**Product brief: electrochemiluminescence imager for 96-well plates**

**Who needs it and why**
- Assay laboratories that run a few plates at a time and want them read unattended on an ordinary bench.
- The instrument applies a voltage to each well, images the glow and sends the result to a computer.

**Volume**
- 200 a year.

**Plates it must take**
- ANSI/SLAS 1 to 4, short flange: 127.76 x 85.48 mm, 14.35 mm high, flange 2.41 mm, wells at 9 mm pitch.
- Open wells on top. Underneath, each well has two contacts 4 mm apart across the plate's short side.
- 65 g empty, 0.15 ml in each well.
- Barcode on a long side.

**Goals**
- Queue five filled plates and return read plates separately.
- Load and unload from above, by hand or gripper.
- Identify every plate by its barcode.
- Read a plate within 2 minutes once it is inside, collecting light from each well for at least 2 s.
- Normal laboratory lighting must not show in the images.

**Size and mass**
- At most 400 mm wide, 650 mm deep and 600 mm high.
- At most 25 kg.

**Use and abuse**
- Room at 20 to 26 °C. Outside wiped with 70% ethanol.
- A whole plate (15 ml) spilt while loading must be caught before it reaches the inside.
- The inside can be reached for wiping without tools.
- Covers take a 100 N knock without damage. So does anything a hand can press through the loading openings.
- Stands on a 10 degree tilt.

**Connections**
- 24 V DC from a desktop adaptor; USB type B to the computer.

**Open**
- Layout, mechanisms, materials, processes and suppliers.

---

**What the plate dictates**

The wells are open on top and their contacts are underneath, so the camera looks down and the contacts come up from below. A filled plate weighs 65 + 96 x 0.15 = 79 g, and five weigh 3.9 N. The well centres cover 99 x 63 mm.

**Four wells at a time**

I want a telecentric lens, which looks straight down every well. Such a lens must be wider than its field. The whole plate at once means a field diagonal of over 117 mm, and 192 spring pins at 0.25 N push up with 48 N. One well at a time needs 96 x (2 s exposure + 1.1 s pin hop + 0.3 s move) = 326 s, far over the limit.

Four wells span 9 + 6.6 = 15.6 mm. In a 20 mm field that leaves 2.2 mm on each side. A plate then takes 24 images.

**Move the plate, not the optics**

Lens and camera weigh 3.7 kg, so they stand still on a pedestal and the plate travels. The optics go straight up: box top at 123 mm, camera base 172 mm above that, camera 165 mm tall, 460 mm in all. A mirror would save height that nobody asked for. It would also lay about 335 mm of lens and camera behind the optical axis, past the 650 mm depth limit.

Two nests, one for waiting plates and one for read plates, sit side by side at the front, 114 mm apart. One behind the other, they would add about 130 mm to a 580 mm depth.

The stage has two ball rails and two stepper-driven screws of 8 mm lead. Y needs 235 mm of its 238 mm, and X needs 114 mm of its 120 mm. A prism mirror on the carriage shows the barcode to a fixed reader above.

**Taking the bottom plate of a stack**

Each stack rests on two sprung stainless catches that reach 2.5 mm into the nest. A plate pushed against the far wall still has 2.5 - 0.82 = 1.7 mm of catch under it. Picking from the top would need a gantry over the place where people load.

An elevator lifts the stack 2.2 mm off the catches. A solenoid fork draws the catches back, the elevator sinks, and they spring in under the second plate. In the output nest the catches have ramps, so a rising plate pushes them aside.

A vertical screw with its motor below needs 40 mm of motor, 42 mm of stroke and 15 mm of nut. Only 69 mm lies between drawer floor and platform. A horizontal motor with a 21 mm crank in a slotted yoke fits. The lift takes 14 N x 21 mm = 0.29 N m from a 0.42 N m motor. A 0.32 N m brake holds it when power fails: ten filled plates, yoke and platforms weigh about 11 N, or 0.23 N m.

**A door that light cannot pass**

A flap would swing into the carriage, whose top is 9 mm below the door. One aluminium door therefore slides 139 mm under both nests, driven by rack and pinion. Its edges run in acetal guides and a sill, and its rear lip stands behind a baffle. Light has to turn corners through 0.3 mm gaps, and no seal rubs. Pans 1.5 mm deep in the door catch spills.

For a 100 N hand at a nest's inner wall, the bending moment is 100 x 92 x 120 / 212 = 5,210 N mm. The pan floor, 130 x 1.3 mm, has a section modulus of 37 mm³, so the stress is 142 MPa. 6061-T6 yields at about 275 MPa.

**Pins that duck under the stage**

The stage's beam passes over the contact pins with 1.5 mm to spare, so the pins must rise 22 mm to read. An in-line motor of 34 mm plus that stroke would use 56 of the 58 mm under the beam. Instead a worm turns a geared M10 screw from the side. Its lead angle is 3 degrees, so friction holds the height without power.

At 720 rpm the pins move 3.6 mm/s. Two full strokes take 12 s and 23 hops of 2 mm down and up take 26 s.

Eight pins push with up to 8 x 0.25 = 2 N, more than the plate's 0.8 N weight. A sprung arm on the carriage therefore presses the flange down and slides the plate's front under a lip. A fixed wall under the nests opens the arm.

**A dark box that opens for wiping**

The box is a folded 1.5 mm aluminium tub with a 6 mm top plate and front wall, its seams bedded in black silicone. A tub of 6 mm plate would add about 3 kg.

Stage, elevator and contact lift all sit on a drawer that slides out 380 mm at the back on acetal runners. Two hand latches pull its end panel against a foam gasket. Two pins centre the drawer before its floating plug enters.

**Covers and heat**

The camera draws up to 60 W, so the tower has louvres on both sides. A 40 mm fan draws air through 102 holes in the rear cover. Cover walls are 3 to 3.4 mm of flame-retardant ABS, and gussets stiffen the tower's screw shelves.

**Processes at 200 a year**

- Covers, shells and louvres are injection moulded. Thermoformed skins would need every vent cut and every boss bonded on. Moulding asks for draft, even walls, and slides for the side vents.
- The two brows over the louvres are printed in resin and painted.
- Tub, link brackets, back plate, rear panel and fork are laser cut and folded, with holes kept clear of the bends.
- Plates and stage parts are milled from 6061 and anodised black. Inside corners take a cutter's radius.
- The pedestal is sand cast in A356 round one core, then machined. Milled from solid it would start as a 2.9 kg block.
- Runners, guides and the contact head are milled acetal.
- Lens clamp, camera adaptor and focus ring are turned. An M64 x 1 thread between adaptor and ring moves the camera 1 mm a turn.

**Bought parts**

Camera, lens, barcode reader, steppers, rails, solenoids, spring pins, sensors, fan, switch, latches and feet are bought. Their hole patterns fix much of the milled work.

**Order of assembly**

1. Build elevator, contact lift and stage on the drawer floor, and add the end panel.
2. Fit runners, feet and front wall to the tub. Slide the drawer in and fit its latches and stop screw.
3. Lay the stacker frame upside down, drop in catches and springs, and close it with the top plate, which already carries the release solenoid and fork. Add baffle, door, guides, sill and door drive.
4. Screw the top plate to the tub. Add pedestal, lens, camera, reader, rear panel and control board.
5. Join tower, main cover and back plate, lower them over the chassis, and fit the rear cover last.

**Check against the brief**

- Size: met, about 330 x 580 x 523 mm (limit 400 x 650 x 600).
- Mass: met on paper. The estimate is about 18 kg, held under a 20.2 kg ceiling (limit 25 kg); the first unit will be weighed.
- Five plates queued, read plates separate: met, for short-flange plates only; each open nest takes 5 x 14.35 = 72 mm.
- Loading from above: met. 8 mm of both long sides stays open to fingers or a gripper.
- Barcode: to be tested on printed labels.
- Read time: to be tested. 24 x 2 s + 38 s of pin travel + about 7 s of moves between wells = 93 s. The other 27 s must cover the camera's 24 readouts, the barcode and the ride from the nest.
- Darkness: to be tested with dark images in a lit room.
- Spill: to be tested. Pans 1 mm deep would hold 88.3 x 130.5 x 1 mm = 11.5 ml, 3.5 ml short of a whole plate. At 1.5 mm each holds 88.3 x 130.5 x 1.5 = 17.3 ml. A bench that slopes 3 mm per metre uses up the spare 2.3 ml, so this is to be tested by pouring in 15 ml. A steeper bench needs levelling feet, and with the door open nothing catches a spill, so loading must then be barred: neither is in the model yet. Larger spills run into the dark box and are wiped up with the drawer out.
- Reaching the inside without tools: met. The front 136 mm of the drawer floor stays in the box until the stop screw is removed. A socket screw would need a key, so this one has a knurled head, 8 mm across and 8 mm high, that fingers can undo. With the drawer pulled to its stop it stands 20 mm inside the box's mouth, and it clears the runner by 0.75 mm. The drawer also needs 380 mm free behind the instrument, and 516 mm to come right out.
- 100 N: to be tested on the covers, on the door as fitted, with a plate on the carriage below it, and on the elevator's platforms while the door is open. There 100 x 21 mm = 2.1 N m makes the 0.32 N m brake slip. On the carriage at the left nest's outer wall, 100 x 160 mm = 16 N m falls on the Y rail's one block, whose rating must be checked. The door plate itself holds: 5,210 / (130 x 1.3 x 1.3 / 6) = 142 MPa. Its sag has to be worked out: the pan floor alone would bend about 12 mm, and a plate on the carriage lies 2.35 mm below. But the acetal guide beside the nest may give way first; its 1.7 mm ledge needs a sum. Without a screw midway it would span 173 mm there; with one it spans 87 mm. On the left this screw must end below the release fork, whose slot leaves 4.3 mm of top plate. A flush 10 mm screw would stop only 0.3 mm short of the fork, so the screw is 8 mm long with its head sunk 1 mm deep, and enters the plate by 8 - 5 = 3 mm. A steady push is different: 18 kg x 9.81 x 119 / 480 = 44 N on the tower, 480 mm above the bench, lifts two feet. This stays open until the buyer says whether the 100 N may be steady; if so, the instrument must be fixed to the bench.
- 10 degree tilt: met with the drawer shut. A centre of mass 300 mm up shifts 53 mm, and the feet stand 119 mm out. With it open, the balance is still to be calculated.
- Ethanol: to be tested on paint, bare ABS and light strip.
- Room temperature: to be tested at 26 °C with the camera cooling.
- 24 V and USB type B: met, with two USB sockets, one for the camera and one for the control board.

Two more weak spots stay open. Screws into the rail blocks engage only 2.5 mm, because those threads are 3 mm deep; check their pull-out load. The elevator's home sensor works at 1.0 mm, with an estimated assured range of 1.3 mm; if tolerances take up the 0.3 mm, it needs a shim.

design.py (build123d, millimetres) builds the pieces and their assembly, and ends with product, the parts list, where each made piece names the folder of its shop programs. Its other words: bodies: what moves as one, the first standing still; joins: how the copies of a body hold; joints: a tree, each at 0 in the pose drawn; stops: copies that meet at the end of a range; loops: pins that close a linkage; couples: gears, screws, belts and cables; followers: pushed along until they touch; springs: their two ends; order: each copy with the way it comes from, and how far; show: about six seconds of the product at work; along: threaded on before the wire is fixed; carries: the load of its use; yearly: how many are made in a year; spec: the ratings, loads, sizes and flows of such a product; turn: leaves its place by turning; harnesses: wires and cables with their ends, holds and runs, cut to length. Part 1 of 3:

FILE: design.py
"""Electrochemiluminescence imager for 96-well plates. The plate end faces -y."""
import math
from functools import cache

from build123d import *


UP, DOWN, LEFT, RIGHT, FRONT, REAR = (0, 0, 1), (0, 0, -1), (-1, 0, 0), (1, 0, 0), (0, -1, 0), (0, 1, 0)
SIDES = (-1, 1)
CUT = Mode.SUBTRACT
PITCH = {3: 0.5, 4: 0.7, 5: 0.8, 6: 1, 10: 1.5}
FINE_PITCH = {4: 0.5, 8: 1, 64: 1}
CLEARANCE = {3: 3.4, 4: 4.5, 6: 6.6}
SHEET, PCB, DOWEL_HOLE, PIN_HOLE, PEG_HOLE = 1.5, 1.6, 2.98, 2.48, 4.98


def facing(out, points):
    """Places for screws and holes whose heads look along out."""
    return [Location(Plane(point, x_dir=REAR if out[0] else RIGHT, z_dir=out)) for point in points]


def corners(x, y, z=0):
    return [Pos(i * x / 2, j * y / 2, z) for i in SIDES for j in SIDES]


def on(frame, places):
    return [frame * place for place in places]


def each(frames, places):
    return [frame * place for frame in frames for place in places]


def axes(origin, x, z):
    return Location(Plane(origin, x_dir=x, z_dir=z))


def span(size, middle=0):
    return middle - size / 2, middle + size / 2


# Covers
WALL, COVER_WALL = 3, 3.4
SEAM = 0.3
SKIRT = 14  # lower edge above the bench
LEAN = math.tan(math.radians(3))
FLANK = [(141, -295), (149, 47), (149, 200)]  # half width along the skirt
NOSE, NOSE_R = [(-290.5, 0), (-285.5, 80), (-273, 150)], 490
DECK, DECK_CROWN = 141, 0.00037  # the top falls by crown times x squared
SWEEP = [(-71, DECK), (12, 227), (116, 410)]
BACK = [(181, 371), (122, 162), (32, 0)]
TAIL = [(130, 280), (286, 187), (288.5, 0)]
BULGE = [(SKIRT, 47, 135, 151), (140, 116, 178, 144), (280, 164, 216, 137)]  # height, start, widest place, half width at the tail
BULGE_OUT, TAIL_TAPER = 15, 0.18
VENT_ROWS = {6: [(72, 27), (127.5, 133), (165.5, 232)], 5: [(88, 28.5), (141, 130.5), (177.5, 225)], 4: [(104, 30), (154, 128), (189, 218.5)]}
VENTS = 17
ARROW, ARROW_Y = 16, -237

# Tower
TOWER_Y, TOWER_A, TOWER_B = 48.5, 78, 103.5
DOME, DOME_CROWN = [(-65, 457), (26, 510), (162, 517)], 0.0036
SCOOP, SCOOP_AT, SCOOP_R = [(205, -10), (217, 0), (245, 7), (290, 8), (370, 4.5), (460, -1.5)], (91, -74.5), 60  # height and depth; axis and radius
WINDOW = [(-2, 120), (6, 216), (12, 294), (18, 358), (27, 399), (45, 431), (69, 456), (96, 473), (125, 481), (165, 483)]
BROW = [(125, 487), (82, 470.5), (47, 435.5)]
LOUVRES, LOUVRE_PITCH, LOUVRE_SLOT, LOUVRE_SLANT, LOUVRE_LOW = 16, 11.9, 5, 23, 263
STRIP_T, STRIP_DEPTH, STRIP_Z = 2, 8, (154, 465)
LIGHT_BOARD, LIGHT_Y, LIGHT_Z, LIGHT_RIBS, LIGHT_NECK = (24, 260), -43, 322, 192, 18
LOUVRE_SKIN, LOUVRE_TOP = WALL + 0.05, 494.1  # the top is flat for the gate
LOUVRE_PEGS, TOWER_LAP = facing(RIGHT, [(64, 7, 295), (71, 41, 434)]), 2.5

# Microplate and nests: ANSI/SLAS 1, 2, 3 and 4
PLATE, PLATE_BODY, PLATE_H, PLATE_FLANGE, WELL_PITCH = (85.48, 127.76), (81.5, 123.5), 14.35, 2.41, 9
NEST, NEST_R, NEST_X, NEST_Y, LEAD_IN = (86.3, 128.5), 2, 57, -144, 1.5
RIM, RIM_R, RIM_TOP, RIM_GAP, RIM_WEB, NOTCH_Z = (96, 140), 8, 148.5, 92, 104, 137

# Bought motion parts: NEMA 17 motors, Tr8 x 8 lead screws, size 9 miniature rails
MOTOR, MOTOR_HOLES, MOTOR_PILOT, SHAFT, LEAD, BRAKE_D = 42.3, 31, 22, 5, 8, 39
RAIL_H, RAIL_PITCH, LONG_BLOCK, SHORT_BLOCK = 10, 20, (40, 16), (29, 10)  # blocks: length, pitch of the holes
NUT_SCREWS = [Rot(0, 0, 45 + 90 * k) * Pos(8, 0, 3.5) for k in range(4)]
BIG_COIL, SMALL_COIL, PULL = (39, 28, 24, 13, 10, 20), (30, 16, 14, 8, 5.5, 15), 10  # length, width, height, axis, plunger, holes


def rail_screws(length):
    count = (length - 10) // RAIL_PITCH + 1
    return [Pos((k - (count - 1) / 2) * RAIL_PITCH, 0, 3) for k in range(count)]


def coil_screws(coil, grip):
    return facing(DOWN, [(-coil[0] / 2 + s * coil[5] / 2, 0, -grip) for s in SIDES])


# Dark box
FOOT_H, SLAB = 10, 6
BOX_X, BOX_FRONT, BOX_REAR, BOX_FLOOR, CEILING = 128, -250, 272, FOOT_H + SHEET, 117
TOP, OUTER_X = CEILING + SLAB, BOX_X + SHEET
TUB_LINE = [(s * (BOX_X + SHEET / 2), z) for s, z in ((-1, TOP + 2), (-1, FOOT_H + SHEET / 2), (1, FOOT_H + SHEET / 2), (1, TOP + 2))]
RUNNERS = [Pos(s * 119, 14, BOX_FLOOR) * Rot(0, 0, 90 - 90 * s) for s in SIDES]
FEET, RUNNER_SCREWS = (facing(DOWN, [(0, s * y, -SHEET) for s in SIDES]) for y in (230, 80))
LATCH_Z, RUNNER_GROOVE, RUNNER_RELIEF = 85, -6.7, 484
KEEPERS = [Pos(s * BOX_X, 267, LATCH_Z) * Rot(0, 90 - 90 * s, 0) for s in SIDES]
KEEPER, KEEPER_SCREWS = (8, 6, 26), facing(RIGHT, [(SHEET, 0, s * 9) for s in SIDES])
TOP_SCREWS = [p for s in SIDES for p in facing((s, 0, 0), [(s * OUTER_X, y, TOP - SLAB / 2) for y in range(-225, 260, 118)])]
WALL_SCREWS = [p for s in SIDES for p in facing((s, 0, 0), [(s * OUTER_X, BOX_FRONT + SLAB / 2, z) for z in (35, 95)]) + facing(DOWN, [(s * 45, BOX_FRONT + SLAB / 2, FOOT_H)])]
CABLE_BUSH, BUSH_HOLE, LINK_CABLE = Pos(-121, 165, TOP), 7.5, 5.2  # the grommet closes on the cable's black jacket, and keeps light out

# Drawer
BED, DRAWER_X, DRAWER_REAR, PANEL_T, PANEL_X, PANEL_LOW = 19, 112, BOX_REAR + 2, 8, 132, 7
DRAWER_PINS = facing(REAR, [(s * 80, BOX_FRONT, BED - SLAB / 2) for s in SIDES])  # they enter 8 before the plug does
DRAWER_TRAVEL = 380  # to the stop screw, which is taken out to free the drawer
STOP_HEAD = 8  # across and high, knurled for fingers; it meets the corner of the runner's lip 1.25 off its middle
DRAWER_STOP = [Pos(-104.75, RUNNERS[0].position.Y + RUNNER_RELIEF / 2 - math.sqrt((STOP_HEAD / 2)**2 - 1.25**2) - DRAWER_TRAVEL, BED)]
PANEL_SCREWS = facing(REAR, [(x, DRAWER_REAR + PANEL_T, BED - SLAB / 2) for x in (-90, -30, 30, 90)])
LATCHES = [Pos(s * 107, DRAWER_REAR + PANEL_T, LATCH_Z) * Rot(0, 90 - 90 * s, 0) for s in SIDES]
LATCH_SCREWS, LATCH_PIVOT = facing(REAR, [(-26, 2, s * 17) for s in SIDES]), (0, -5, 0)
LATCH_SHAFT = facing(REAR, [(0, 0, 0)])
LINK_OFFSET, LINK_WINDOW = 32, 8.6  # plug and socket each float 0.3 in their windows
LINK_LINE = [(24, SHEET / 2), (SHEET / 2, SHEET / 2), (SHEET / 2, LINK_OFFSET + 9)]
LINKS = [Pos(LINK_OFFSET - BOX_X, 228, BED), axes((-BOX_X, 216, BED + LINK_OFFSET), UP, RIGHT)]
LINK_SCREWS = [Pos(0, y, SHEET) for y in (11, 19)]
DRAWER_BOARD, DRAWER_BOARD_AT, STANDOFF = (84, 130), Pos(-40, 155, BED + 6), 6

# Stacker: catches slide outward along their own x
FLANGE, FLANGE_TOP = (236, 164), 132
CATCH_LENGTH, CATCH_H, CATCH_REACH, CATCH_RAMP, CATCH_SLOPE = 66, 7.8, 2.5, 6, 30
CATCH_EAR, CATCH_STOP, CATCH_TAIL, CATCH_ROOM, UNDER_LEAD_IN = 84, 2, 9, 12.6, 1
CAM_RISE, CAM_WINDOW = 3.4, 4  # the rise draws the tips 0.8 behind the walls of the nest
CATCHES = [Pos(n * NEST_X + s * NEST[0] / 2, NEST_Y, TOP) * Rot(0, 0, 90 - 90 * s) for n in SIDES for s in SIDES]
CATCH_PINS, CATCH_SEAT = [Pos(6.3, s * 38.5, -1.5) for s in SIDES], axes((2, 0, 2.5), REAR, RIGHT)
CATCH_SPRING = {"wire": 0.25, "outer": 3, "active_coils": 10, "free_length": 13.2, "fitted_length": CATCH_ROOM - 2}
STACKER_SCREWS = corners(170, 152, 5)
STACKER, FORK = Pos(0, NEST_Y, TOP), Pos(-NEST_X, NEST_Y, TOP - SHEET - 0.2)
FORK_ARM, FORK_TAB = (NEST[0] / 2 + 3.4, NEST[0] / 2 + 14), (-13, 96)
FORK_LINE = [(-54, SHEET / 2), (FORK_TAB[1] - SHEET / 2, SHEET / 2), (FORK_TAB[1] - SHEET / 2, 20)]
FORK_SCREW = facing(FRONT, [(FORK_TAB[0], FORK_TAB[1] - SHEET, SHEET + 0.2 + BIG_COIL[3])])
RELEASE_COIL = axes((FORK_TAB[0] - NEST_X, NEST_Y + FORK_TAB[1] + PULL + 6, TOP), FRONT, UP)

# Door, with a rack of module 1 on its tail. It touches only the ledges of its guides, and a labyrinth keeps light out:
# its sides run in the guides, its front enters the sill, and its rear lip stands up behind the baffle
DOOR, DOOR_T, DOOR_TRAVEL, DOOR_TAIL, DOOR_LIP, DOOR_PAN = (212, 146), 4, 139, 244, 4, 1.5
BAFFLE_T, DOOR_GAP, GUIDE_LEDGE, SILL_LEDGE = 1.2, 0.3, 5, 7
DOOR_Z = CEILING - DOOR_GAP - DOOR_T
PINION_TEETH, PINION_X, PINION_Y, SPACER_H, BACKLASH = 18, -86, 86, 15, 0.15
RACK_X, RACK_GAPS = PINION_X - PINION_TEETH / 2, [PINION_Y - NEST_Y + k * math.pi for k in range(-46, 3)]
GUIDE_RUN = DOOR[1] / 2 + DOOR_TAIL + DOOR_TRAVEL
GUIDES = [Pos(s * DOOR[0] / 2, NEST_Y - DOOR[1] / 2 + GUIDE_RUN / 2, CEILING) * Rot(0, 0, 90 - 90 * s) for s in SIDES]
GUIDE_SCREWS = facing(DOWN, [(5.2, y, -SLAB) for y in (-219, -46, 46, 219)])
GUIDE_MIDDLES = facing(DOWN, [(5.2, s * 132.5, 1 - SLAB) for s in SIDES])  # sunk 1 deep, to end below the release fork
SILL, SILL_SCREWS = axes((0, NEST_Y - DOOR[1] / 2, CEILING), FRONT, UP), facing(DOWN, [(5.2, y, -SLAB) for y in (-72, 0, 72)])
SPACER_SCREWS = facing(DOWN, [(s * 14, s * 26, SPACER_H - 5) for s in SIDES])
DOOR_MOTOR, PINION = axes((PINION_X, PINION_Y, TOP + SPACER_H), RIGHT, DOWN), Pos(PINION_X, PINION_Y, DOOR_Z - 0.5)
PINION_FACE, PINION_HUB, PINION_LENGTH, PINION_SET = 4, 14, 14, facing(RIGHT, [(6, 0, 9.5)])

# Optics, from the top plate up
LENS_Y = 46
OPTICS = Pos(0, LENS_Y, TOP)
PEDESTAL_FOOT, PEDESTAL_FLANGE, PEDESTAL_H, PEDESTAL_CORE, LENS_SEAT, LENS_FLANGE = 104, 8, 100, 72, 76, 80
CLAMP_D, CLAMP_FLANGE, CLAMP_COLLAR, CLAMP_H, CLAMP_RECESS, SLEEVE = 98, 9, 76, 35, 3.7, 62
ADAPTOR_D, ADAPTOR_FLANGE, ADAPTOR_H, ADAPTOR_BORE = 84, 8, 60, 53
FOCUS_THREAD, FOCUS_RUN, RING_D, RING_H = 64, (-34, -11), 78, 10  # the ring carries the camera, and lifts it 1 a turn
CAMERA_SIZE = (100, 120, 165)
CLAMP, CAMERA = OPTICS * Pos(0, 0, PEDESTAL_H + 4 - CLAMP_RECESS), OPTICS * Pos(0, 0, 172)
PEDESTAL_SCREWS = corners(84, 84, PEDESTAL_FLANGE - 1.5)
CLAMP_SCREWS = [Rot(0, 0, 90 * k) * Pos(44, 0, CLAMP_FLANGE) for k in range(4)]
FOCUS_SCREWS = [Rot(0, 0, 45 + 120 * k) * axes((SLEEVE / 2 + 7.97, 0, 25), REAR, RIGHT) for k in range(3)]
CAMERA_SCREWS = [Rot(0, 0, 45 + 90 * k) * axes((36.5, 0, -ADAPTOR_FLANGE), RIGHT, DOWN) for k in range(4)]

# Barcode: the reader looks down a hood at a mirror on the carriage, which shows it the plate's long side 70 away
HOOD, HOOD_H, HOOD_BORE, HOOD_SEAL, FOAM, FOAM_SEAT = (36, 74), 42, (22, 42), (30, 50), 3, 2
READER, READER_SCREWS = Pos(85, LENS_Y, TOP + HOOD_H), [Pos(0, s * 32, 3) for s in SIDES]
HOOD_SCREWS = [Pos(s * 11, s * 31, 5 - HOOD_H) for s in SIDES]
MIRROR, MIRROR_SIDE, MIRROR_LENGTH = Pos(44, 0, 6), 10, 60

SCREW_Z, BRACKET_T = BED + 21.5, 8
Y_TRAVEL, Y_RAIL_LENGTH, Y_SCREW_X, Y_RAIL_X, SADDLE_Y, SADDLE_LENGTH = 238, 280, 26, 60, -26, 26
X_TRAVEL, X_RAIL_LENGTH, X_RAIL_Y, X_SCREW_Y, X_SCREW_Z = 120, 160, -44, -9, 88.5
CARRIAGE_Z, CARRIAGE_T, LEDGE, POST_X, POST_T = 93.5, 10, 2.5, 80, 5
Y_RAIL, SADDLE = axes((Y_RAIL_X, SADDLE_Y + Y_TRAVEL / 2, BED), REAR, UP), Pos(0, SADDLE_Y, 0)
Y_BLOCK = axes((Y_RAIL_X, 0, BED), REAR, UP)
Y_MOTOR = axes((Y_SCREW_X, SADDLE_Y + SADDLE_LENGTH / 2 + Y_TRAVEL + BRACKET_T, SCREW_Z), RIGHT, FRONT)
Y_NUT = axes((Y_SCREW_X, 4, SCREW_Z), RIGHT, REAR)
BRACKET_SCREWS = facing(FRONT, [(s * 7, BED - SLAB - SCREW_Z, BRACKET_T / 2) for s in SIDES])
STEADY, STEADY_SCREWS = Pos(Y_SCREW_X, SADDLE_Y - SADDLE_LENGTH / 2 - 5, BED), facing(DOWN, [(s * 6, 0, -SLAB) for s in SIDES])
BEAM = Pos(0, X_RAIL_Y, CARRIAGE_Z - RAIL_H)
BEAM_STOP = Pos(-X_TRAVEL / 2 - LONG_BLOCK[0] / 2 - 1.5, 0, -SLAB)
BEAM_SCREWS = facing(RIGHT, [(POST_X + POST_T, y, z) for y, z in ((-7, -3), (5, -3), (14, 4.5))])
POST_SCREWS = facing(RIGHT, [(POST_X + POST_T, s * 9, z) for s in SIDES for z in (34, 48)])
X_MOTOR = axes((POST_X + POST_T, X_SCREW_Y, X_SCREW_Z), DOWN, LEFT)
CARRIAGE, X_BLOCK = Pos(NEST_X, NEST_Y, CARRIAGE_Z), Pos(0, X_RAIL_Y - NEST_Y, -RAIL_H)
X_NUT = axes((5, X_SCREW_Y - NEST_Y, X_SCREW_Z - CARRIAGE_Z), REAR, RIGHT)
CARRIAGE_SCREWS, SADDLE_SCREWS = on(X_BLOCK, corners(LONG_BLOCK[1], 15, RAIL_H + 13.5)), on(Y_BLOCK, corners(LONG_BLOCK[1], 15, RAIL_H + 9.5))
LOCK_COIL = Pos(3, SADDLE_Y - 5, BED)  # for shipping, its pin holds the saddle along y, with the carriage on a peg that holds it along x
PARK_PEG = axes((NEST_X, BOX_FRONT, CARRIAGE_Z + CARRIAGE_T / 2), RIGHT, REAR)

# Plate latch: the arm's bevel presses the plate's short flange down, and slides its front under a lip
POCKET, LIP_DEPTH, LIP_ANGLE, LIP_CUTTER = (NEST[0], 130), 1, 76, 10
LIP_ENDS = [(s * (POCKET[0] / 2 + LIP_DEPTH - LIP_CUTTER / 2), LIP_CUTTER / 2 - LIP_DEPTH - PLATE[1] / 2) for s in SIDES]
CARRIAGE_WIDTH, CARRIAGE_FRONT, CARRIAGE_REAR, ARM_Z, ARM_SWING, ARM_BEVEL = 108, -74, 112, 4, 4.8, 1.7
ARM, ARM_NOSE, PEDAL = Pos(-30, 73, ARM_Z), (30, -7), Pos(20, 0, -8.2)
ARM_SEAT = axes((ARM_NOSE[0], 0, 3), RIGHT, REAR)
ARM_SPRING = {"wire": 0.5, "outer": 3.9, "active_coils": 32, "free_length": 57, "fitted_length": CARRIAGE_REAR - 73}

# Elevator: a crank in a slotted yoke lifts both platforms; without current the motor's brake holds them
THROW, CRANK_X, CRANK_Z, LIFT_RAIL_X, LIFT_RAIL_LENGTH, PLATFORM_Z = 21, -11, 55, 30, 72, 88
ELEVATOR = Pos(0, NEST_Y + 71.5, 0)  # the wall's back, which the latch pedal meets
ELEVATOR_MOTOR, CRANK = axes((CRANK_X, 0, CRANK_Z), DOWN, FRONT), axes((CRANK_X, -13.5, CRANK_Z), DOWN, FRONT)
CRANK_STOP = (18, -8.5, -11)  # a dowel, which ends the swing
CRANK_SWING = 360 + 2 * math.degrees(math.atan2(CRANK_STOP[1], CRANK_STOP[0]))
LIFT_RAIL, LIFT_BLOCK = (axes((LIFT_RAIL_X, -BRACKET_T, z), UP, FRONT) for z in (56, 35.5))
YOKE_Y, YOKE_WAIST, YOKE_SCREWS = -29, 50, on(LIFT_BLOCK, corners(SHORT_BLOCK[1], 15, RAIL_H + 9.5))
ELEVATOR_SCREWS = facing(DOWN, [(x, -BRACKET_T / 2, BED - SLAB) for x in (-28, 6, 40)])
PLATFORMS = [Pos(s * NEST_X, -71.5, PLATFORM_Z) for s in SIDES]
PLATFORM_SCREWS, CRANK_SET = [Pos(s * 9, 71.5 + YOKE_Y, 4) for s in SIDES], facing(LEFT, [(-6, 0, 5)])

# Contact lift: a four-start worm turns a geared M10 screw, whose thread holds the height
WORM_D, WORM_STARTS, WHEEL_TEETH, CONTACT_LIFT, HEAD_X = 14, 4, 20, 23, 22
READ_LIFT, HOP = 22, 2  # the probes read 1 short of the stop, and between groups of wells sink only by the hop
HELIX = math.degrees(math.asin(WORM_STARTS / WORM_D))
WORM_LEAD, WHEEL_D = WORM_STARTS * math.pi / math.cos(math.radians(HELIX)), WHEEL_TEETH / math.cos(math.radians(HELIX))
WORM_LENGTH, WORM_HUB, WORM_END, WORM_SET = 14, 11.4, -16, facing(RIGHT, [(6, 0, -12)])
WHEEL_FACE, SPINDLE = 6, {"tip": -18, "groove": -15.6, "collar": -7.5, "thread": 6, "top": 35}
JOURNAL, CLIP_GROOVE, COLLAR, NECK = 5.97, (5, 0.75), 12, 8
CONTACT, BASE_H, GUIDE_PIN = Pos(-HEAD_X, LENS_Y, BED), 13, Pos(0, -20, 13)
WHEEL, WORM = CONTACT * Pos(0, 0, SCREW_Z - BED), CONTACT * axes((0, (WORM_D + WHEEL_D) / 2, SCREW_Z - BED), REAR, RIGHT)
CONTACT_MOTOR, BASE_SCREWS = WORM * Pos(0, 0, -22), facing(DOWN, [(s * 7, -12, -SLAB) for s in SIDES])
HEAD, HEAD_BOARD = Pos(HEAD_X, 0, 33.5), ((-11, 11), (-30, 11))
HEAD_SCREWS = [Pos(s * 7, -16, PCB + 3) for s in SIDES]
PROBES = [well * Pos(s * 2, 0, PCB) for well in corners(WELL_PITCH, WELL_PITCH) for s in SIDES]
LIFT_FLAG = axes((-16, -24, HEAD.position.Z), RIGHT, DOWN)  # a steel pin, whose tip trips the home sensor 1.5 before the arm lands

# Sensors for a plate in each nest, door shut, elevator down and probes down
NEST_SENSORS, SENSOR_NUTS = (facing(REAR, [(s * 30, y, 9.5) for s in SIDES]) for y in (NEST[1] / 2 + 0.5, RIM[1] / 2))
DOOR_SENSOR, SENSOR_LENGTH = Pos(101.5, 92, CEILING), 25  # behind the furthest place of the door's lip
HOME_SENSORS = [axes((p.position.X, p.position.Y, BED), LEFT, UP) for p in (ELEVATOR * CRANK * Pos(0, 0, 5), CONTACT * LIFT_FLAG)]
HOME_SCREW, HOME_LEAD = [Pos(13, 0, 4)], Pos(19, 0, 2.5)

# Rear panel and control board
PANEL_TOP, PLATE_WIDTH = 172, 2 * BOX_X - 4
PANEL_LINE = [(254, TOP + SHEET / 2), (BOX_REAR - SHEET / 2, TOP + SHEET / 2), (BOX_REAR - SHEET / 2, PANEL_TOP - SHEET / 2), (284, PANEL_TOP - SHEET / 2)]
REAR_SCREWS = [Pos(s * 71, 261, TOP + SHEET) for s in SIDES]
FAN, SWITCH, COUPLER = (axes((x, BOX_REAR, z), LEFT, REAR) for x, z in ((-102, 148), (104, 148), (0, 157)))
ROCKER_D, ROCKER_T, ROCKER_WIDTH, ROCKER_SWING = 17, 8, 10, 14  # it swings from off to on
ROCKER, ROCKER_PIVOT, ROCKER_PIN = SWITCH * Rot(0, -ROCKER_SWING / 2, 0), facing(REAR, [(0, 0, 0)]), (2, 12)
FAN_SCREWS, COUPLER_SCREWS = corners(32, 32), [Pos(s * 15, 0) for s in SIDES]
CONTROL_BOARD, CONTROL_BOARD_AT, USB_X, JACK_X, JACK_PEG = (120, 100), Pos(0, 218, TOP + STANDOFF), -34, 36, 48.5
CONTROL_POSTS, DRAWER_POSTS = on(Pos(0, -7), corners(110, 76)), corners(74, 120)

# Cover fastenings
BACK_TOP = 364
BACK_LINE = [(142, TOP + SHEET / 2), (121, TOP + SHEET / 2), (174, BACK_TOP - SHEET / 2), (152, BACK_TOP - SHEET / 2)]
TONGUE, TONGUE_SLOT = 64, axes((0, 153.1, 268.6), RIGHT, Vector(0, *BACK_LINE[2]).sub((0, *BACK_LINE[1])).cross(Vector(RIGHT)))
NOSE_SCREWS = facing(DOWN, [(s * 40, -259, CEILING) for s in SIDES])
BACK_SCREWS = facing(DOWN, [(s * 100, 160, BACK_TOP - SHEET) for s in SIDES])
LEG_SCREWS = [Pos(s * 112, 135, TOP + SHEET) for s in SIDES]
TAIL_SCREWS = facing(DOWN, [(s * 60, 279, PANEL_TOP - SHEET) for s in SIDES])
SHELL_SCREWS = facing(DOWN, [(s * 30, -32, 182) for s in SIDES])
LOUVRE_SCREWS = facing(DOWN, [(s * 22, 130, 404) for s in SIDES])
MAIN_INSERTS = [p * Pos(0, 0, -SLAB) for p in NOSE_SCREWS] + [p * Pos(0, 0, -SHEET) for p in BACK_SCREWS]
TAIL_INSERTS = [p * Pos(0, 0, -SHEET) for p in TAIL_SCREWS]

# Self-adhesive mounts for cable ties, by what they stick to; the cable runs along their x
TIE_MOUNTS = {
    "Drawer floor": [axes((x, y, BED), FRONT, UP) for x, y in ((97, 215), (97, 92), (-90, 65), (-90, 5), (1, 50))],
    "Top plate": [axes((x, y, TOP), FRONT, UP) for x, y in ((-58, 150), (-58.5, 45), (58, 150), (25, 150), (-20, 135), (-42, 118), (-40, -16), (84, 150))],
    "Y motor": [Pos(Y_SCREW_X, 252, SCREW_Z + MOTOR / 2)],
    "Tub": [axes((-BOX_X, 165, 85), UP, RIGHT)],
}
TIE_H = 6.4
LOOP_MOUNT, LOOP_SCREW = axes((POST_X + POST_T, -20, 59), REAR, RIGHT), [Pos(-10, 0, 1.2)]  # the one that drags the stage's cable is screwed on
MOTORS = {"X": X_MOTOR * Rot(0, 0, 90), "Y": Y_MOTOR * Rot(0, 0, -90), "Elevator": ELEVATOR * ELEVATOR_MOTOR, "Contact": CONTACT_MOTOR * Rot(0, 0, 90), "Door": DOOR_MOTOR}
CAMERA_SOCKETS = facing(DOWN, [(s * 20, 50, 0) for s in SIDES])


def block(x, y, z, radius=0, mode=Mode.ADD):
    """A box between pairs of coordinates, with its upright edges rounded."""
    box = Solid.make_box(*(abs(b - a) for a, b in (x, y, z)), Plane((min(x), min(y), min(z))))
    add(box.fillet(radius, box.edges().filter_by(Axis.Z)) if radius else box, mode=mode)


def rod(d, start, end, places=((0, 0),), mode=Mode.ADD):
    """A cylinder along the z of each place."""
    with Locations(*places), Locations((0, 0, (start + end) / 2)):
        Cylinder(d / 2, abs(end - start), mode=mode)


def clear(places, m, grip, sunk=False):
    """Clearance holes under screw heads, countersunk for ISO 10642 if sunk."""
    rod(CLEARANCE[m], 0, -grip, places, CUT)
    if sunk:
        with Locations(*places):
            Cone(0, 1.15 * m, 1.15 * m, align=(Align.CENTER, Align.CENTER, Align.MAX), mode=CUT)


def tapped(places, m, grip, depth):
    """Threads that start grip below the screw heads, with the tap drill's run-out."""
    rod(m, -grip, -grip - depth, places, CUT)
    rod(m - PITCH[m], -grip, -grip - depth - 2 * PITCH[m], places, CUT)


def boss(d, start, end, places, mode=Mode.ADD):
    """A moulded or cast cylinder: d at its start, widening by one degree."""
    grown = d / 2 + abs(end - start) * math.tan(math.radians(1))
    with Locations(*places), Locations((0, 0, (start + end) / 2)):
        Cone(*((d / 2, grown) if end > start else (grown, d / 2)), abs(end - start), mode=mode)


def counterbored(places, grip, depth=30):
    clear(places, 3, grip)
    rod(6.5, 0, depth, places, CUT)


def folded(line, width, plane=Plane.YZ):
    """Sheet along a middle line, bent at an inside radius of one thickness."""
    with BuildPart(mode=Mode.PRIVATE) as sheet:
        with BuildSketch(plane):
            with BuildLine():
                FilletPolyline(line, radius=1.5 * SHEET)
            trace(line_width=SHEET)
        extrude(amount=width / 2, both=True)
    return sheet.part


def gear_outline(teeth, helix=0):
    """Involute teeth of normal module 1 and 20 degrees, one of them on +x."""
    slant = math.cos(math.radians(helix))
    r, pressure = teeth / slant / 2, math.atan(math.tan(math.radians(20)) / slant)
    base, root = r * math.cos(pressure), r - 1.25
    involute = lambda a: math.tan(a) - a
    half = lambda q: math.degrees((math.pi / 2 - BACKLASH) / slant / 2 / r + involute(pressure) - involute(math.acos(min(base / q, 1))))
    with BuildSketch() as gear:
        with BuildLine():
            for k in range(teeth):
                at = lambda q, side, k=k: Vector(q, 0).rotate(Axis.Z, 360 * k / teeth + side * half(q))
                for side in SIDES:
                    Line(at(root, side), at(base, side))
                    ThreePointArc([at(q, side) for q in (base, r, r + 1)])
                Line(at(r + 1, -1), at(r + 1, 1))
                Line(at(root, 1), at(root, -1, k + 1))
        make_face()
    return gear.face()


def crowned(profile, crown, reach):
    """A side profile drawn across the product, falling away to both sides."""
    return Solid.make_loft([Pos(x, 0, -crown * x * x) * profile.face().outer_wire() for x in (-reach, 0, reach)])


def half_width(y, z):
    flank = Edge.make_three_point_arc(*FLANK)
    return (flank @ ((y - FLANK[0][1]) / (FLANK[2][1] - FLANK[0][1]))).X - (z - SKIRT) * LEAN


@cache
def main_profile(inset, open_back=False):
    back = [(y + 65 * open_back, z - 39 * open_back) for y, z in BACK]
    with BuildSketch(Plane.YZ) as profile:
        with BuildLine():
            Polyline(back[2], (-310, 0), (-310, DECK), SWEEP[0])
            ThreePointArc(SWEEP)
            Line(SWEEP[2], back[0])
            ThreePointArc(back)
        make_face()
        if inset:
            offset(amount=-inset, kind=Kind.INTERSECTION)
    return profile.sketch


def shoulder(inset, open_back=False):
    return crowned(main_profile(inset, open_back), DECK_CROWN, 180)


@cache
def main_body(inset):
    with BuildPart() as body:
        for z in (SKIRT - abs(inset), 420):
            flank = [(x - inset - (z - SKIRT) * LEAN, y) for x, y in FLANK]
            with BuildSketch(Plane.XY.offset(z)):
                with BuildLine():
                    for s in SIDES:
                        ThreePointArc([(s * x, y) for x, y in flank])
                    for x, y in flank[::2]:
                        Line((-x, y), (x, y))
                make_face()
        loft()
        centre = NOSE[0][0] + NOSE_R
        with BuildSketch(Plane.XZ.offset(-centre)):
            with BuildLine():
                nose = ThreePointArc([(centre - y - inset, z) for y, z in NOSE])
                Polyline(nose @ 1, (NOSE_R / 2, 430), (0, 430), (0, 0), nose @ 0)
            make_face()
        revolve(axis=Axis((0, centre, 0), UP), mode=Mode.INTERSECT)
        add(shoulder(inset, inset > 0), mode=Mode.INTERSECT)
    return body.part


@cache
def tail_body(inset):
    with BuildPart() as body:
        for z, start, widest, end in BULGE:
            x = half_width(start, z) - inset
            flank = [(x - 13, start - 22), (x - WALL - 1, start), (x + BULGE_OUT, widest), (end - inset, TAIL[2][0] + 1)]
            with BuildSketch(Plane.XY.offset(z - inset)):
                with BuildLine():
                    for s in SIDES:
                        Spline([(s * x, y) for x, y in flank], tangents=[(s * 0.45, 1), (-s * TAIL_TAPER, 1)])
                    for x, y in flank[::3]:
                        Line((-x, y), (x, y))
                make_face()
        loft()
        with BuildSketch(Plane.YZ, mode=Mode.PRIVATE) as profile:
            Polygon((0, 0), *TAIL[::-1], (0, TAIL[0][1]), align=None)
            if inset:
                offset(amount=-inset, kind=Kind.INTERSECTION)
        add(crowned(profile.sketch, DECK_CROWN, 180), mode=Mode.INTERSECT)
    return body.part


@cache
def rim_outline(grow):
    with BuildSketch() as rim:
        with GridLocations(2 * NEST_X, 0, 2, 1):
            RectangleRounded(RIM[0] + 2 * grow, RIM[1] + 2 * grow, RIM_R + grow)
        Rectangle(NEST_X, RIM_WEB + 2 * grow)
        fillet([v for v in rim.vertices() if abs(abs(v.Y) - RIM_WEB / 2 - grow) < 0.01], 4.5 - grow)
    return rim.sketch


def make_main_cover():
    pads = SHELL_SCREWS + LOUVRE_SCREWS
    with BuildPart() as room:
        add(main_body(COVER_WALL))
        boss(8, 0, -22, MAIN_INSERTS, CUT)
    with BuildPart() as cover:
        add(main_body(0))
        for z, half in ((DECK - 10, 65), (420, 69)):  # the camera's opening
            with BuildSketch(Plane((0, LENS_Y - 3, z))):
                Ellipse(half, half + 12)
        loft(mode=CUT)
        boss(12, -WALL, 20, pads)
        add(room.part, mode=CUT)
        boss(7, 0, 24, pads, CUT)
        clear(pads, 3, WALL)
        rod(4, 0, -6, MAIN_INSERTS, CUT)
        boss(3.6, -14, -5, MAIN_INSERTS[:2], CUT)
        boss(3.6, -11.7, -5, MAIN_INSERTS[2:], CUT)
        extrude(Pos(0, NEST_Y, DECK - 15) * rim_outline(0.7), 25, mode=CUT)
        for s in SIDES:  # arrows: plates go in on the left and come out on the right
            with BuildSketch(Plane((s * NEST_X, ARROW_Y, DECK - DECK_CROWN * NEST_X**2 - 0.7))):
                Polygon((-ARROW / 2, -s * ARROW / 2), (ARROW / 2, -s * ARROW / 2), (0, s * ARROW / 2), align=None)
            extrude(amount=2, dir=UP, mode=CUT)
    return cover.part


def tail_opening(grow=0):
    with BuildPart() as opening:
        with BuildSketch(Plane.XZ.offset(-275)):
            Trapezoid(2 * (PANEL_X + 5 + grow), PANEL_TOP + grow, 89, align=(Align.CENTER, Align.MIN))
        extrude(amount=-80)
    return opening.part


def make_rear_cover():
    with BuildPart() as room:
        add(tail_body(WALL))
        boss(9, 0, -22, TAIL_INSERTS, CUT)
    with BuildPart() as tongue:  # the roof runs on, and rests in a slot of the back plate
        with BuildSketch(Plane((0, 156, 240))):
            Rectangle(TONGUE, 20)
        extrude(amount=40, taper=3)
    with BuildPart() as cover:
        add(tail_body(0))
        add([room.part, shoulder(4) - tongue.part, tail_opening()], mode=CUT)
        rod(4, 0, -6, TAIL_INSERTS, CUT)
        boss(3.5, -14.5, -5, TAIL_INSERTS, CUT)
        with BuildSketch(Plane.YZ):
            for d, row in VENT_ROWS.items():
                with Locations(*Edge.make_three_point_arc(*row).positions([k / (VENTS - 1) for k in range(VENTS)])):
                    Circle(d / 2)
        extrude(amount=180, both=True, mode=CUT)
    return cover.part


def oval(inset):
    return Solid.extrude(Face(Wire([Edge.make_ellipse(TOWER_B - inset, TOWER_A - inset, Plane((0, TOWER_Y, DECK - inset), REAR, UP))])), (0, 0, 400))


def scoop(grow):
    """The hollow in the tower's front quarter."""
    with BuildPart(mode=Mode.PRIVATE) as hollow:
        with BuildSketch(Plane(SCOOP_AT, RIGHT, FRONT)):
            with BuildLine():
                edge = Spline([(SCOOP_R + depth + grow, z) for z, depth in SCOOP])
                Polyline(edge @ 1, (0, SCOOP[-1][0]), (0, SCOOP[0][0]), edge @ 0)
            make_face()
        revolve(axis=Axis(SCOOP_AT, UP))
    return hollow.part


@cache
def dome(inset):
    with BuildSketch(Plane.YZ) as profile:
        with BuildLine():
            top = ThreePointArc([(y, z - 1.2 * inset) for y, z in DOME])
            Polyline(top @ 1, (DOME[2][0], 0), (DOME[0][0], 0), top @ 0)
        make_face()
    return crowned(profile.sketch, DOME_CROWN, 90)


@cache
def tower_body(inset):
    return (oval(inset) & dome(inset)) - scoop(inset)


@cache
def window(grow):
    line = Edge.make_spline(WINDOW)
    with BuildSketch() as opening:
        with BuildLine():
            edge = Spline([line @ (k / 20) + (line % (k / 20)).rotate(Axis.Z, 90) * grow for k in range(21)])
            Polyline(edge @ 1, (WINDOW[-1][0], WINDOW[0][1]), edge @ 0)
        make_face()
    return opening.sketch


@cache
def brow_outline():
    with BuildSketch() as brow:
        with BuildLine():
            edge = ThreePointArc(BROW)
            Polyline(edge @ 1, (BROW[2][0], 420), (BROW[0][0], 420), edge @ 0)
        make_face()
    return brow.sketch


def across(sketch, draft=0.02):
    """A side outline drawn through the right half of the tower, slanted for draft."""
    way = Vector(1, -draft, draft)
    return Solid.extrude(Pos(-70 * way) * (Plane.YZ.offset(65) * sketch.face()), 90 * way)


def ribs(place, others=()):
    """The shelf and gusset that tie a screw boss to the tower's wall, and further ribs: x, y, z, width, height."""
    x, y, z = place.position
    with BuildPart() as rib:
        for start, middle, height, *size in ((x - 6, y, z + WALL + 9, 22, 2), (x - 6, y, z + WALL + 15, 2, 12), *others):
            with BuildSketch(Plane.YZ.offset(start)), Locations((middle, height)):
                Rectangle(*size)
            extrude(amount=50, taper=-0.6)
        boss(6.5, -WALL, -WALL - 9, [place])
        rod(2.3, -WALL, -WALL - 8, [place], CUT)
    return rib.part


@cache
def tower_half():
    holders = [(3, LIGHT_Y - 3, LIGHT_Z + s * LIGHT_RIBS / 2, 16, 2) for s in SIDES]
    with BuildPart() as room:
        add(tower_body(WALL) - ribs(SHELL_SCREWS[1], holders))
        boss(3, 0, 10, LOUVRE_PEGS, CUT)
    with BuildPart() as shell:
        add(tower_body(0))
        add(room.part, mode=CUT)
        split(bisect_by=Plane.YZ.offset(-TOWER_LAP))
        add(across(window(0) + brow_outline()), mode=CUT)
        add(shoulder(-SEAM), mode=CUT)
        block((-10, STRIP_T / 2), (-60, LIGHT_Y - 4), (0, STRIP_Z[1]), mode=CUT)
        block(span(LIGHT_NECK + 0.4), (LIGHT_Y, LIGHT_Y + PCB + 0.2), span(LIGHT_RIBS + 10, LIGHT_Z), mode=CUT)
    return shell.part


def left_of(x):
    """The room beside the seam of the dome."""
    return Solid.make_box(20, 240, 80, Plane((x - 20, -70, STRIP_Z[1] - 0.5)))


def make_right_tower_shell():
    """Behind the seam, its tongue lies in a rebate of the left shell."""
    return tower_half() - (left_of(SEAM) - tower_body(WALL / 2 + 0.05))


def make_left_tower_shell():
    return (tower_half() - left_of(SEAM) - (left_of(TOWER_LAP) & tower_body(WALL / 2 - 0.05))).mirror(Plane.YZ)


@cache
def make_right_louvre():
    sweep = Edge.make_three_point_arc(*SWEEP)
    with BuildSketch() as field:
        add(window(-4))
        with Locations(sweep.arc_center):
            Circle(sweep.radius - 4, mode=Mode.INTERSECT)
    with BuildPart() as slots:
        with BuildSketch(Plane.YZ.offset(TOWER_A)):
            with Locations([(TOWER_Y, LOUVRE_LOW + k * LOUVRE_PITCH) for k in range(LOUVRES)]):
                Rectangle(200, LOUVRE_SLOT, rotation=LOUVRE_SLANT)
        extrude(amount=-45, taper=0.7)
        add(across(field.sketch, 0), mode=Mode.INTERSECT)
    with BuildPart() as louvre:
        add(oval(LOUVRE_SKIN))
        add(oval(LOUVRE_SKIN + WALL) - ribs(LOUVRE_SCREWS[1]), mode=CUT)
        split(bisect_by=Plane.YZ)
        split(bisect_by=Plane.XY.offset(LOUVRE_TOP), keep=Keep.BOTTOM)
        add(across(window(10), -0.02), mode=Mode.INTERSECT)
        add(shoulder(-SEAM, True), mode=CUT)
        add(slots.part, mode=CUT)
        boss(3.2, -5, 10, LOUVRE_PEGS, CUT)
    return louvre.part


def make_left_louvre():
    return make_right_louvre().mirror(Plane.YZ)


@cache
def make_right_brow():
    with BuildPart() as brow:
        add(oval(0))
        add(oval(WALL), mode=CUT)
        add(Pos(0, 0, -0.1) * across(brow_outline() - window(0)), mode=Mode.INTERSECT)
    return brow.part


def make_left_brow():
    return make_right_brow().mirror(Plane.YZ)


def make_light_strip():
    front = TOWER_Y - TOWER_B
    with BuildPart() as strip:
        with BuildSketch():
            Polygon((front, DECK), (front + STRIP_DEPTH, DECK), (front + STRIP_DEPTH, STRIP_Z[1]), (front, STRIP_Z[1]), align=None)
            add(Plane.YZ.to_local_coords(main_profile(-SEAM)), mode=CUT)
        extrude(amount=STRIP_T)
    return strip.part


def make_back_plate():
    with BuildPart() as plate:
        add(folded(BACK_LINE, PLATE_WIDTH))
        with BuildSketch(Plane.YZ):  # the arch for cables and air
            Polygon((100, TOP), (160, TOP), (160, 237), (100, 250), align=None)
        extrude(amount=98, both=True, mode=CUT)
        with Locations(TONGUE_SLOT):
            Box(TONGUE, 12, 3 * SHEET, mode=CUT)
        clear(BACK_SCREWS + LEG_SCREWS, 3, SHEET)
    return plate.part


def nest_outline(size=NEST):
    with BuildSketch() as nest:
        Rectangle(*size)
        with GridLocations(size[0] - 4.6, size[1] - 4.6, 2, 2):
            Circle(3.3)
    return nest.sketch


def lead_in(mouth, size=NEST, depth=LEAD_IN):
    with BuildSketch(mouth.offset(-depth), mode=Mode.PRIVATE) as throat:
        RectangleRounded(*size, NEST_R)
    extrude(throat.sketch, depth, taper=-45, mode=CUT)


def make_stacker_frame():
    top = RIM_TOP - TOP
    with BuildPart() as frame:
        block(span(FLANGE[0]), span(FLANGE[1]), (0, FLANGE_TOP - TOP), 6)
        extrude(rim_outline(0), top)
        for s in SIDES:
            extrude(Pos(s * NEST_X, 0) * nest_outline(), top, mode=CUT)
            lead_in(Plane((s * NEST_X, 0, top)))
            lead_in(Plane((s * NEST_X, 0, 0), RIGHT, DOWN), depth=UNDER_LEAD_IN)  # for a rising plate
        block(span(FLANGE[0]), span(RIM_GAP), (NOTCH_Z - TOP, top), mode=CUT)  # the long sides are open to a gripper
        rod(4, -1, 6, NEST_SENSORS, CUT)
        for x, y, z in (nut.position for nut in SENSOR_NUTS):
            block(span(18, x), (y, FLANGE[1]), (z - 5, top), 4.5, CUT)
        with BuildSketch(), Locations(*on(STACKER.inverse(), CATCHES)):
            Rectangle(6, CATCH_LENGTH + 0.4)
            with Locations((CATCH_STOP, 0)):
                RectangleRounded(CATCH_ROOM - CATCH_STOP, CATCH_EAR + 1, 2.1, align=(Align.MIN, Align.CENTER))
        extrude(amount=CATCH_H + 0.2, mode=CUT)
        counterbored(STACKER_SCREWS, 5)
    return frame.part


def make_catch():
    foot = CATCH_RAMP * math.tan(math.radians(CATCH_SLOPE)) - CATCH_REACH
    with BuildPart() as catch:
        with BuildSketch(Plane.XZ):  # a rising plate pushes the ramp aside
            Polygon((foot, 0), (CATCH_TAIL, 0), (CATCH_TAIL, CATCH_H), (-CATCH_REACH, CATCH_H), (-CATCH_REACH, CATCH_RAMP), align=None)
        extrude(amount=CATCH_LENGTH / 2, both=True)
        block((CATCH_STOP, CATCH_TAIL), span(CATCH_EAR), (0, CATCH_H), 2)
        rod(3.8, 0, CATCH_H, [(CATCH_STOP, s * (CATCH_LENGTH / 2 + 1.9)) for s in SIDES], CUT)
        rod(PIN_HOLE, 0, 10, CATCH_PINS, CUT)
        rod(3.2, 0, CATCH_TAIL, [CATCH_SEAT], CUT)
    return catch.part


def fork_outline(play=0, travel=0):
    with BuildSketch() as fork:
        for x, y in ((FORK_ARM, (-54, 92)), ((-FORK_ARM[1], -FORK_ARM[0]), (-54, 92)), (span(2 * FORK_ARM[1]), (80, 92)), (span(12, FORK_TAB[0]), (85, 100))):
            with Locations((x[0] - play, y[0])):
                Rectangle(x[1] - x[0] + 2 * play, y[1] - y[0] - 3 * (y[1] < 100) + travel, align=Align.MIN)
        fillet([v for v in fork.vertices() if play or v.Y < 85 or abs(v.X) > 30], 2.1 if play else 2.5)
    return fork.sketch


def make_release_fork():
    with BuildPart() as fork:
        add(folded(FORK_LINE, 2 * FORK_ARM[1]))
        extrude(fork_outline(), 30, mode=Mode.INTERSECT)
        with BuildSketch():  # cam windows, which spread the catches of the left nest
            for s in SIDES:
                for pin in CATCH_PINS:
                    x, y = NEST[0] / 2 + pin.position.X, pin.position.Y
                    Polygon(*[(s * (x + u), y + v) for u, v in ((0, 0), (CAM_RISE, -PULL), (CAM_WINDOW, -PULL), (CAM_WINDOW, 0))][::s], align=None)
            offset(amount=1.35)
        extrude(amount=SHEET, mode=CUT)
        rod(4, 0, -SHEET, FORK_SCREW, CUT)
    return fork.part


def make_top_plate():
    with BuildPart() as plate:
        with BuildSketch(Plane.XY.offset(CEILING)) as outline:
            with Locations((0, (BOX_FRONT + BOX_REAR) / 2)):
                Rectangle(2 * BOX_X, BOX_REAR - BOX_FRONT)
            with Locations((0, BOX_FRONT)):
                Rectangle(104, 34)
            fillet([v for v in outline.vertices() if abs(v.X) < 60], 7)
            add(Pos(0, NEST_Y) * ports(), mode=CUT)
        extrude(amount=SLAB)
        extrude(FORK * fork_outline(0.2, PULL), SLAB, mode=CUT)
        rod(64, 0, -SLAB, [OPTICS], CUT)
        rod(MOTOR_PILOT + 0.1, SPACER_H, SPACER_H + SLAB, [DOOR_MOTOR], CUT)
        rod(BUSH_HOLE, 0, -SLAB, [CABLE_BUSH], CUT)
        rod(8, 0, SLAB, [DOOR_SENSOR], CUT)
        block(span(HOOD_BORE[0], READER.position.X), span(HOOD_BORE[1], LENS_Y), (CEILING, TOP), 7, CUT)
        clear(on(RELEASE_COIL, coil_screws(BIG_COIL, SLAB)), 3, SLAB, sunk=True)
        clear(NOSE_SCREWS, 3, SLAB)
        threads = on(STACKER, STACKER_SCREWS) + on(READER, HOOD_SCREWS) + on(DOOR_MOTOR, SPACER_SCREWS) + on(CONTROL_BOARD_AT, CONTROL_POSTS)
        rod(3, 0, -15, threads + REAR_SCREWS + LEG_SCREWS + each(GUIDES, GUIDE_SCREWS + GUIDE_MIDDLES) + on(SILL, SILL_SCREWS), CUT)
        rod(4, 0, -15, on(OPTICS, PEDESTAL_SCREWS), CUT)
        tapped(TOP_SCREWS, 3, SHEET, 7.5)
    return plate.part


def ports(radius=2.5):
    with BuildSketch() as openings, GridLocations(2 * NEST_X, 0, 2, 1):
        RectangleRounded(*(side + 2 * UNDER_LEAD_IN for side in NEST), radius)
    return openings.sketch

def make_tub():
    with BuildPart() as tub:
        add(folded(TUB_LINE, BOX_REAR - BOX_FRONT, Plane.XZ.offset(-(BOX_FRONT + BOX_REAR) / 2)))
        clear(TOP_SCREWS + WALL_SCREWS + on(LINKS[1] * Pos(0, 0, -SHEET), LINK_SCREWS), 3, SHEET)
        for runner, keeper in zip(RUNNERS, KEEPERS):
            clear(on(runner, RUNNER_SCREWS) + on(keeper, KEEPER_SCREWS), 3, SHEET)
            clear(on(runner, FEET), 6, SHEET)
    return tub.part


def make_front_wall():
    with BuildPart() as wall:
        block(span(2 * BOX_X), (BOX_FRONT, BOX_FRONT + SLAB), (BOX_FLOOR, CEILING))
        fillet(wall.edges().filter_by(Axis.Y).group_by(Axis.Z)[0], SHEET + 0.2)
        tapped(WALL_SCREWS, 3, SHEET, 7.5)
        rod(DOWEL_HOLE, 0, SLAB, DRAWER_PINS, CUT)
        rod(PEG_HOLE, 0, SLAB, [PARK_PEG], CUT)
    return wall.part


def make_runner():
    with BuildPart() as runner:
        block((-13, 7), span(508), (0, 13))
        block((-13, RUNNER_GROOVE), span(508), (BED - SLAB - BOX_FLOOR, BED - BOX_FLOOR + 0.3), mode=CUT)
        block((-13, -9.5), span(RUNNER_RELIEF), (BED - BOX_FLOOR, 13), mode=CUT)  # the way of the stop screw
        rod(6, 0, -15, FEET, CUT)
        tapped(RUNNER_SCREWS, 3, SHEET, 7.5)
    return runner.part


def make_keeper():
    with BuildPart() as keeper:
        block((-KEEPER[0], 0), *map(span, KEEPER[1:]))
        rod(3, 0, -10, KEEPER_SCREWS, CUT)
    return keeper.part


def make_door(teeth=True):
    top, rear = DOOR_T - BAFFLE_T, DOOR[1] / 2
    lane, target = span(9, DOOR_SENSOR.position.X), span(10, DOOR_SENSOR.position.Y - NEST_Y + 2)
    with BuildPart() as door:
        block(span(DOOR[0]), (-rear, rear + DOOR_LIP), (0, top), 2.5)
        block(span(DOOR[0]), (rear + 2 * DOOR_GAP, rear + DOOR_LIP), (0, DOOR_T))
        block((-DOOR[0] / 2, RACK_X + 1), (0, DOOR_TAIL), (0, top), 2.5)
        block(lane, (0, target[1]), (0, top), 2.5)  # a second tail, which lies on the right guide
        block(lane, target, (0, DOOR_T), 2.5)  # the sensor's target
        extrude(Pos(0, 0, top) * ports(6), -DOOR_PAN, mode=CUT)  # drip pans
        if teeth:
            with BuildSketch(), Locations([(RACK_X, y) for y in RACK_GAPS]):
                half = lambda x: math.pi / 4 + BACKLASH / 2 + x * math.tan(math.radians(20))
                Polygon((-1.25, -half(-1.25)), (1, -half(1)), (1, half(1)), (-1.25, half(-1.25)), align=None)
            extrude(amount=DOOR_T, mode=CUT)
    return door.part


def make_door_baffle():
    with BuildPart() as baffle:
        with BuildSketch():
            RectangleRounded(*DOOR, 2.5)
            add(ports(), mode=CUT)
        extrude(amount=BAFFLE_T)
    return baffle.part


def make_door_guide():
    with BuildPart() as guide:
        block((-GUIDE_LEDGE, 10), span(GUIDE_RUN + 12), (-SLAB, 0))
        block((-10, DOOR_GAP), span(GUIDE_RUN), (DOOR_Z - CEILING, 0), 2.1, CUT)
        clear(GUIDE_SCREWS, 3, SLAB, sunk=True)
        clear(GUIDE_MIDDLES, 3, SLAB, sunk=True)
        rod(7, 0, SLAB, GUIDE_MIDDLES, CUT)
    return guide.part


def make_door_sill():
    with BuildPart() as sill:
        block((-SILL_LEDGE, 10), span(DOOR[0] - 2 * GUIDE_LEDGE - 0.4), (-SLAB, 0))
        block((-10, DOOR_GAP), span(DOOR[0]), (DOOR_Z - DOOR_GAP - CEILING, 0), mode=CUT)
        clear(SILL_SCREWS, 3, SLAB, sunk=True)
    return sill.part


def make_motor_spacer():
    with BuildPart() as spacer:
        block(span(42), span(62), (0, SPACER_H), 4)
        rod(MOTOR_PILOT + 0.1, 0, SPACER_H, mode=CUT)
        counterbored(corners(MOTOR_HOLES, MOTOR_HOLES, 4.5), 4.5)
        counterbored(SPACER_SCREWS, 5)
    return spacer.part


def make_door_pinion():
    with BuildPart() as pinion:
        extrude(gear_outline(PINION_TEETH), PINION_FACE, UP)
        rod(PINION_HUB, PINION_FACE, PINION_LENGTH)
        rod(SHAFT, 0, PINION_LENGTH, mode=CUT)
        rod(3, 2, -6, PINION_SET, CUT)
    return pinion.part


def pedestal_casting(stock=0):
    """Flange, tube and four ribs, solid, with stock on both ends."""
    with BuildPart() as casting:
        with BuildSketch(Plane.XY.offset(PEDESTAL_FLANGE)):
            RectangleRounded(PEDESTAL_FOOT, PEDESTAL_FOOT, 8)
        extrude(amount=-PEDESTAL_FLANGE - stock, taper=-1.5)
        boss(83, PEDESTAL_H + 3, 1, [(0, 0)])
        fillet([e for e in casting.edges().filter_by(GeomType.CIRCLE) if e.is_closed and e.center().Z < 10], 3)
        boss(11, PEDESTAL_H + 3, 1, [p * Pos(0, 0, -CLAMP_FLANGE) for p in CLAMP_SCREWS])
        split(bisect_by=Plane.XY.offset(PEDESTAL_H + stock), keep=Keep.BOTTOM)
    return casting.part


def make_pedestal():
    with BuildPart() as pedestal:
        add(pedestal_casting())
        rod(PEDESTAL_CORE, 0, PEDESTAL_H, mode=CUT)
        rod(LENS_SEAT, PEDESTAL_H - 8, PEDESTAL_H, mode=CUT)
        clear(PEDESTAL_SCREWS, 4, PEDESTAL_FLANGE)
        rod(10, 0, 2, PEDESTAL_SCREWS, CUT)
        tapped(on(Pos(0, 0, PEDESTAL_H), CLAMP_SCREWS), 4, CLAMP_FLANGE, 8)
    return pedestal.part


def make_lens_clamp():
    with BuildPart() as clamp:
        rod(CLAMP_D, 0, CLAMP_FLANGE)
        rod(CLAMP_COLLAR, 0, CLAMP_H)
        rod(SLEEVE, 0, CLAMP_H, mode=CUT)
        rod(LENS_FLANGE + 0.1, 0, CLAMP_RECESS, mode=CUT)
        clear(CLAMP_SCREWS, 4, CLAMP_FLANGE)
        rod(4, 0, -10, FOCUS_SCREWS, CUT)
    return clamp.part


def make_camera_adaptor():
    with BuildPart() as adaptor:
        rod(FOCUS_THREAD, *FOCUS_RUN)
        chamfer(adaptor.edges().sort_by(Axis.Z)[0], 0.5)
        rod(ADAPTOR_D, 0, -ADAPTOR_FLANGE)
        rod(SLEEVE - 0.06, 0, -ADAPTOR_H)
        chamfer(adaptor.edges().sort_by(Axis.Z)[0], 0.5)
        rod(ADAPTOR_BORE, 0, -ADAPTOR_H, mode=CUT)
        clear(CAMERA_SCREWS, 4, ADAPTOR_FLANGE)
    return adaptor.part


def make_focus_ring():
    with BuildPart() as ring:
        rod(RING_D, 0, RING_H)
        rod(FOCUS_THREAD, 0, RING_H, mode=CUT)
        rod(3.2, RING_D / 2 - 3.5, RING_D / 2, [Rot(0, 0, 30 + 60 * k) * axes((0, 0, RING_H / 2), REAR, RIGHT) for k in range(6)], CUT)  # for a pin spanner
    return ring.part


def make_reader_hood():
    with BuildPart() as hood:
        block(*map(span, HOOD), (-HOOD_H, 0), 4)
        block(*map(span, HOOD_BORE), (-HOOD_H, 0), 7, CUT)
        for z in (0, -HOOD_H):
            block(*map(span, HOOD_SEAL), span(2 * FOAM_SEAT, z), 7, CUT)
        tapped(READER_SCREWS, 3, 3, 8)
        counterbored(HOOD_SCREWS, 5, HOOD_H)
    return hood.part


def make_reader_gasket():
    with BuildPart() as gasket:
        block(*(span(side - 0.4) for side in HOOD_SEAL), (0, FOAM), 7)
        block(*map(span, HOOD_BORE), (0, FOAM), 7, CUT)
    return gasket.part
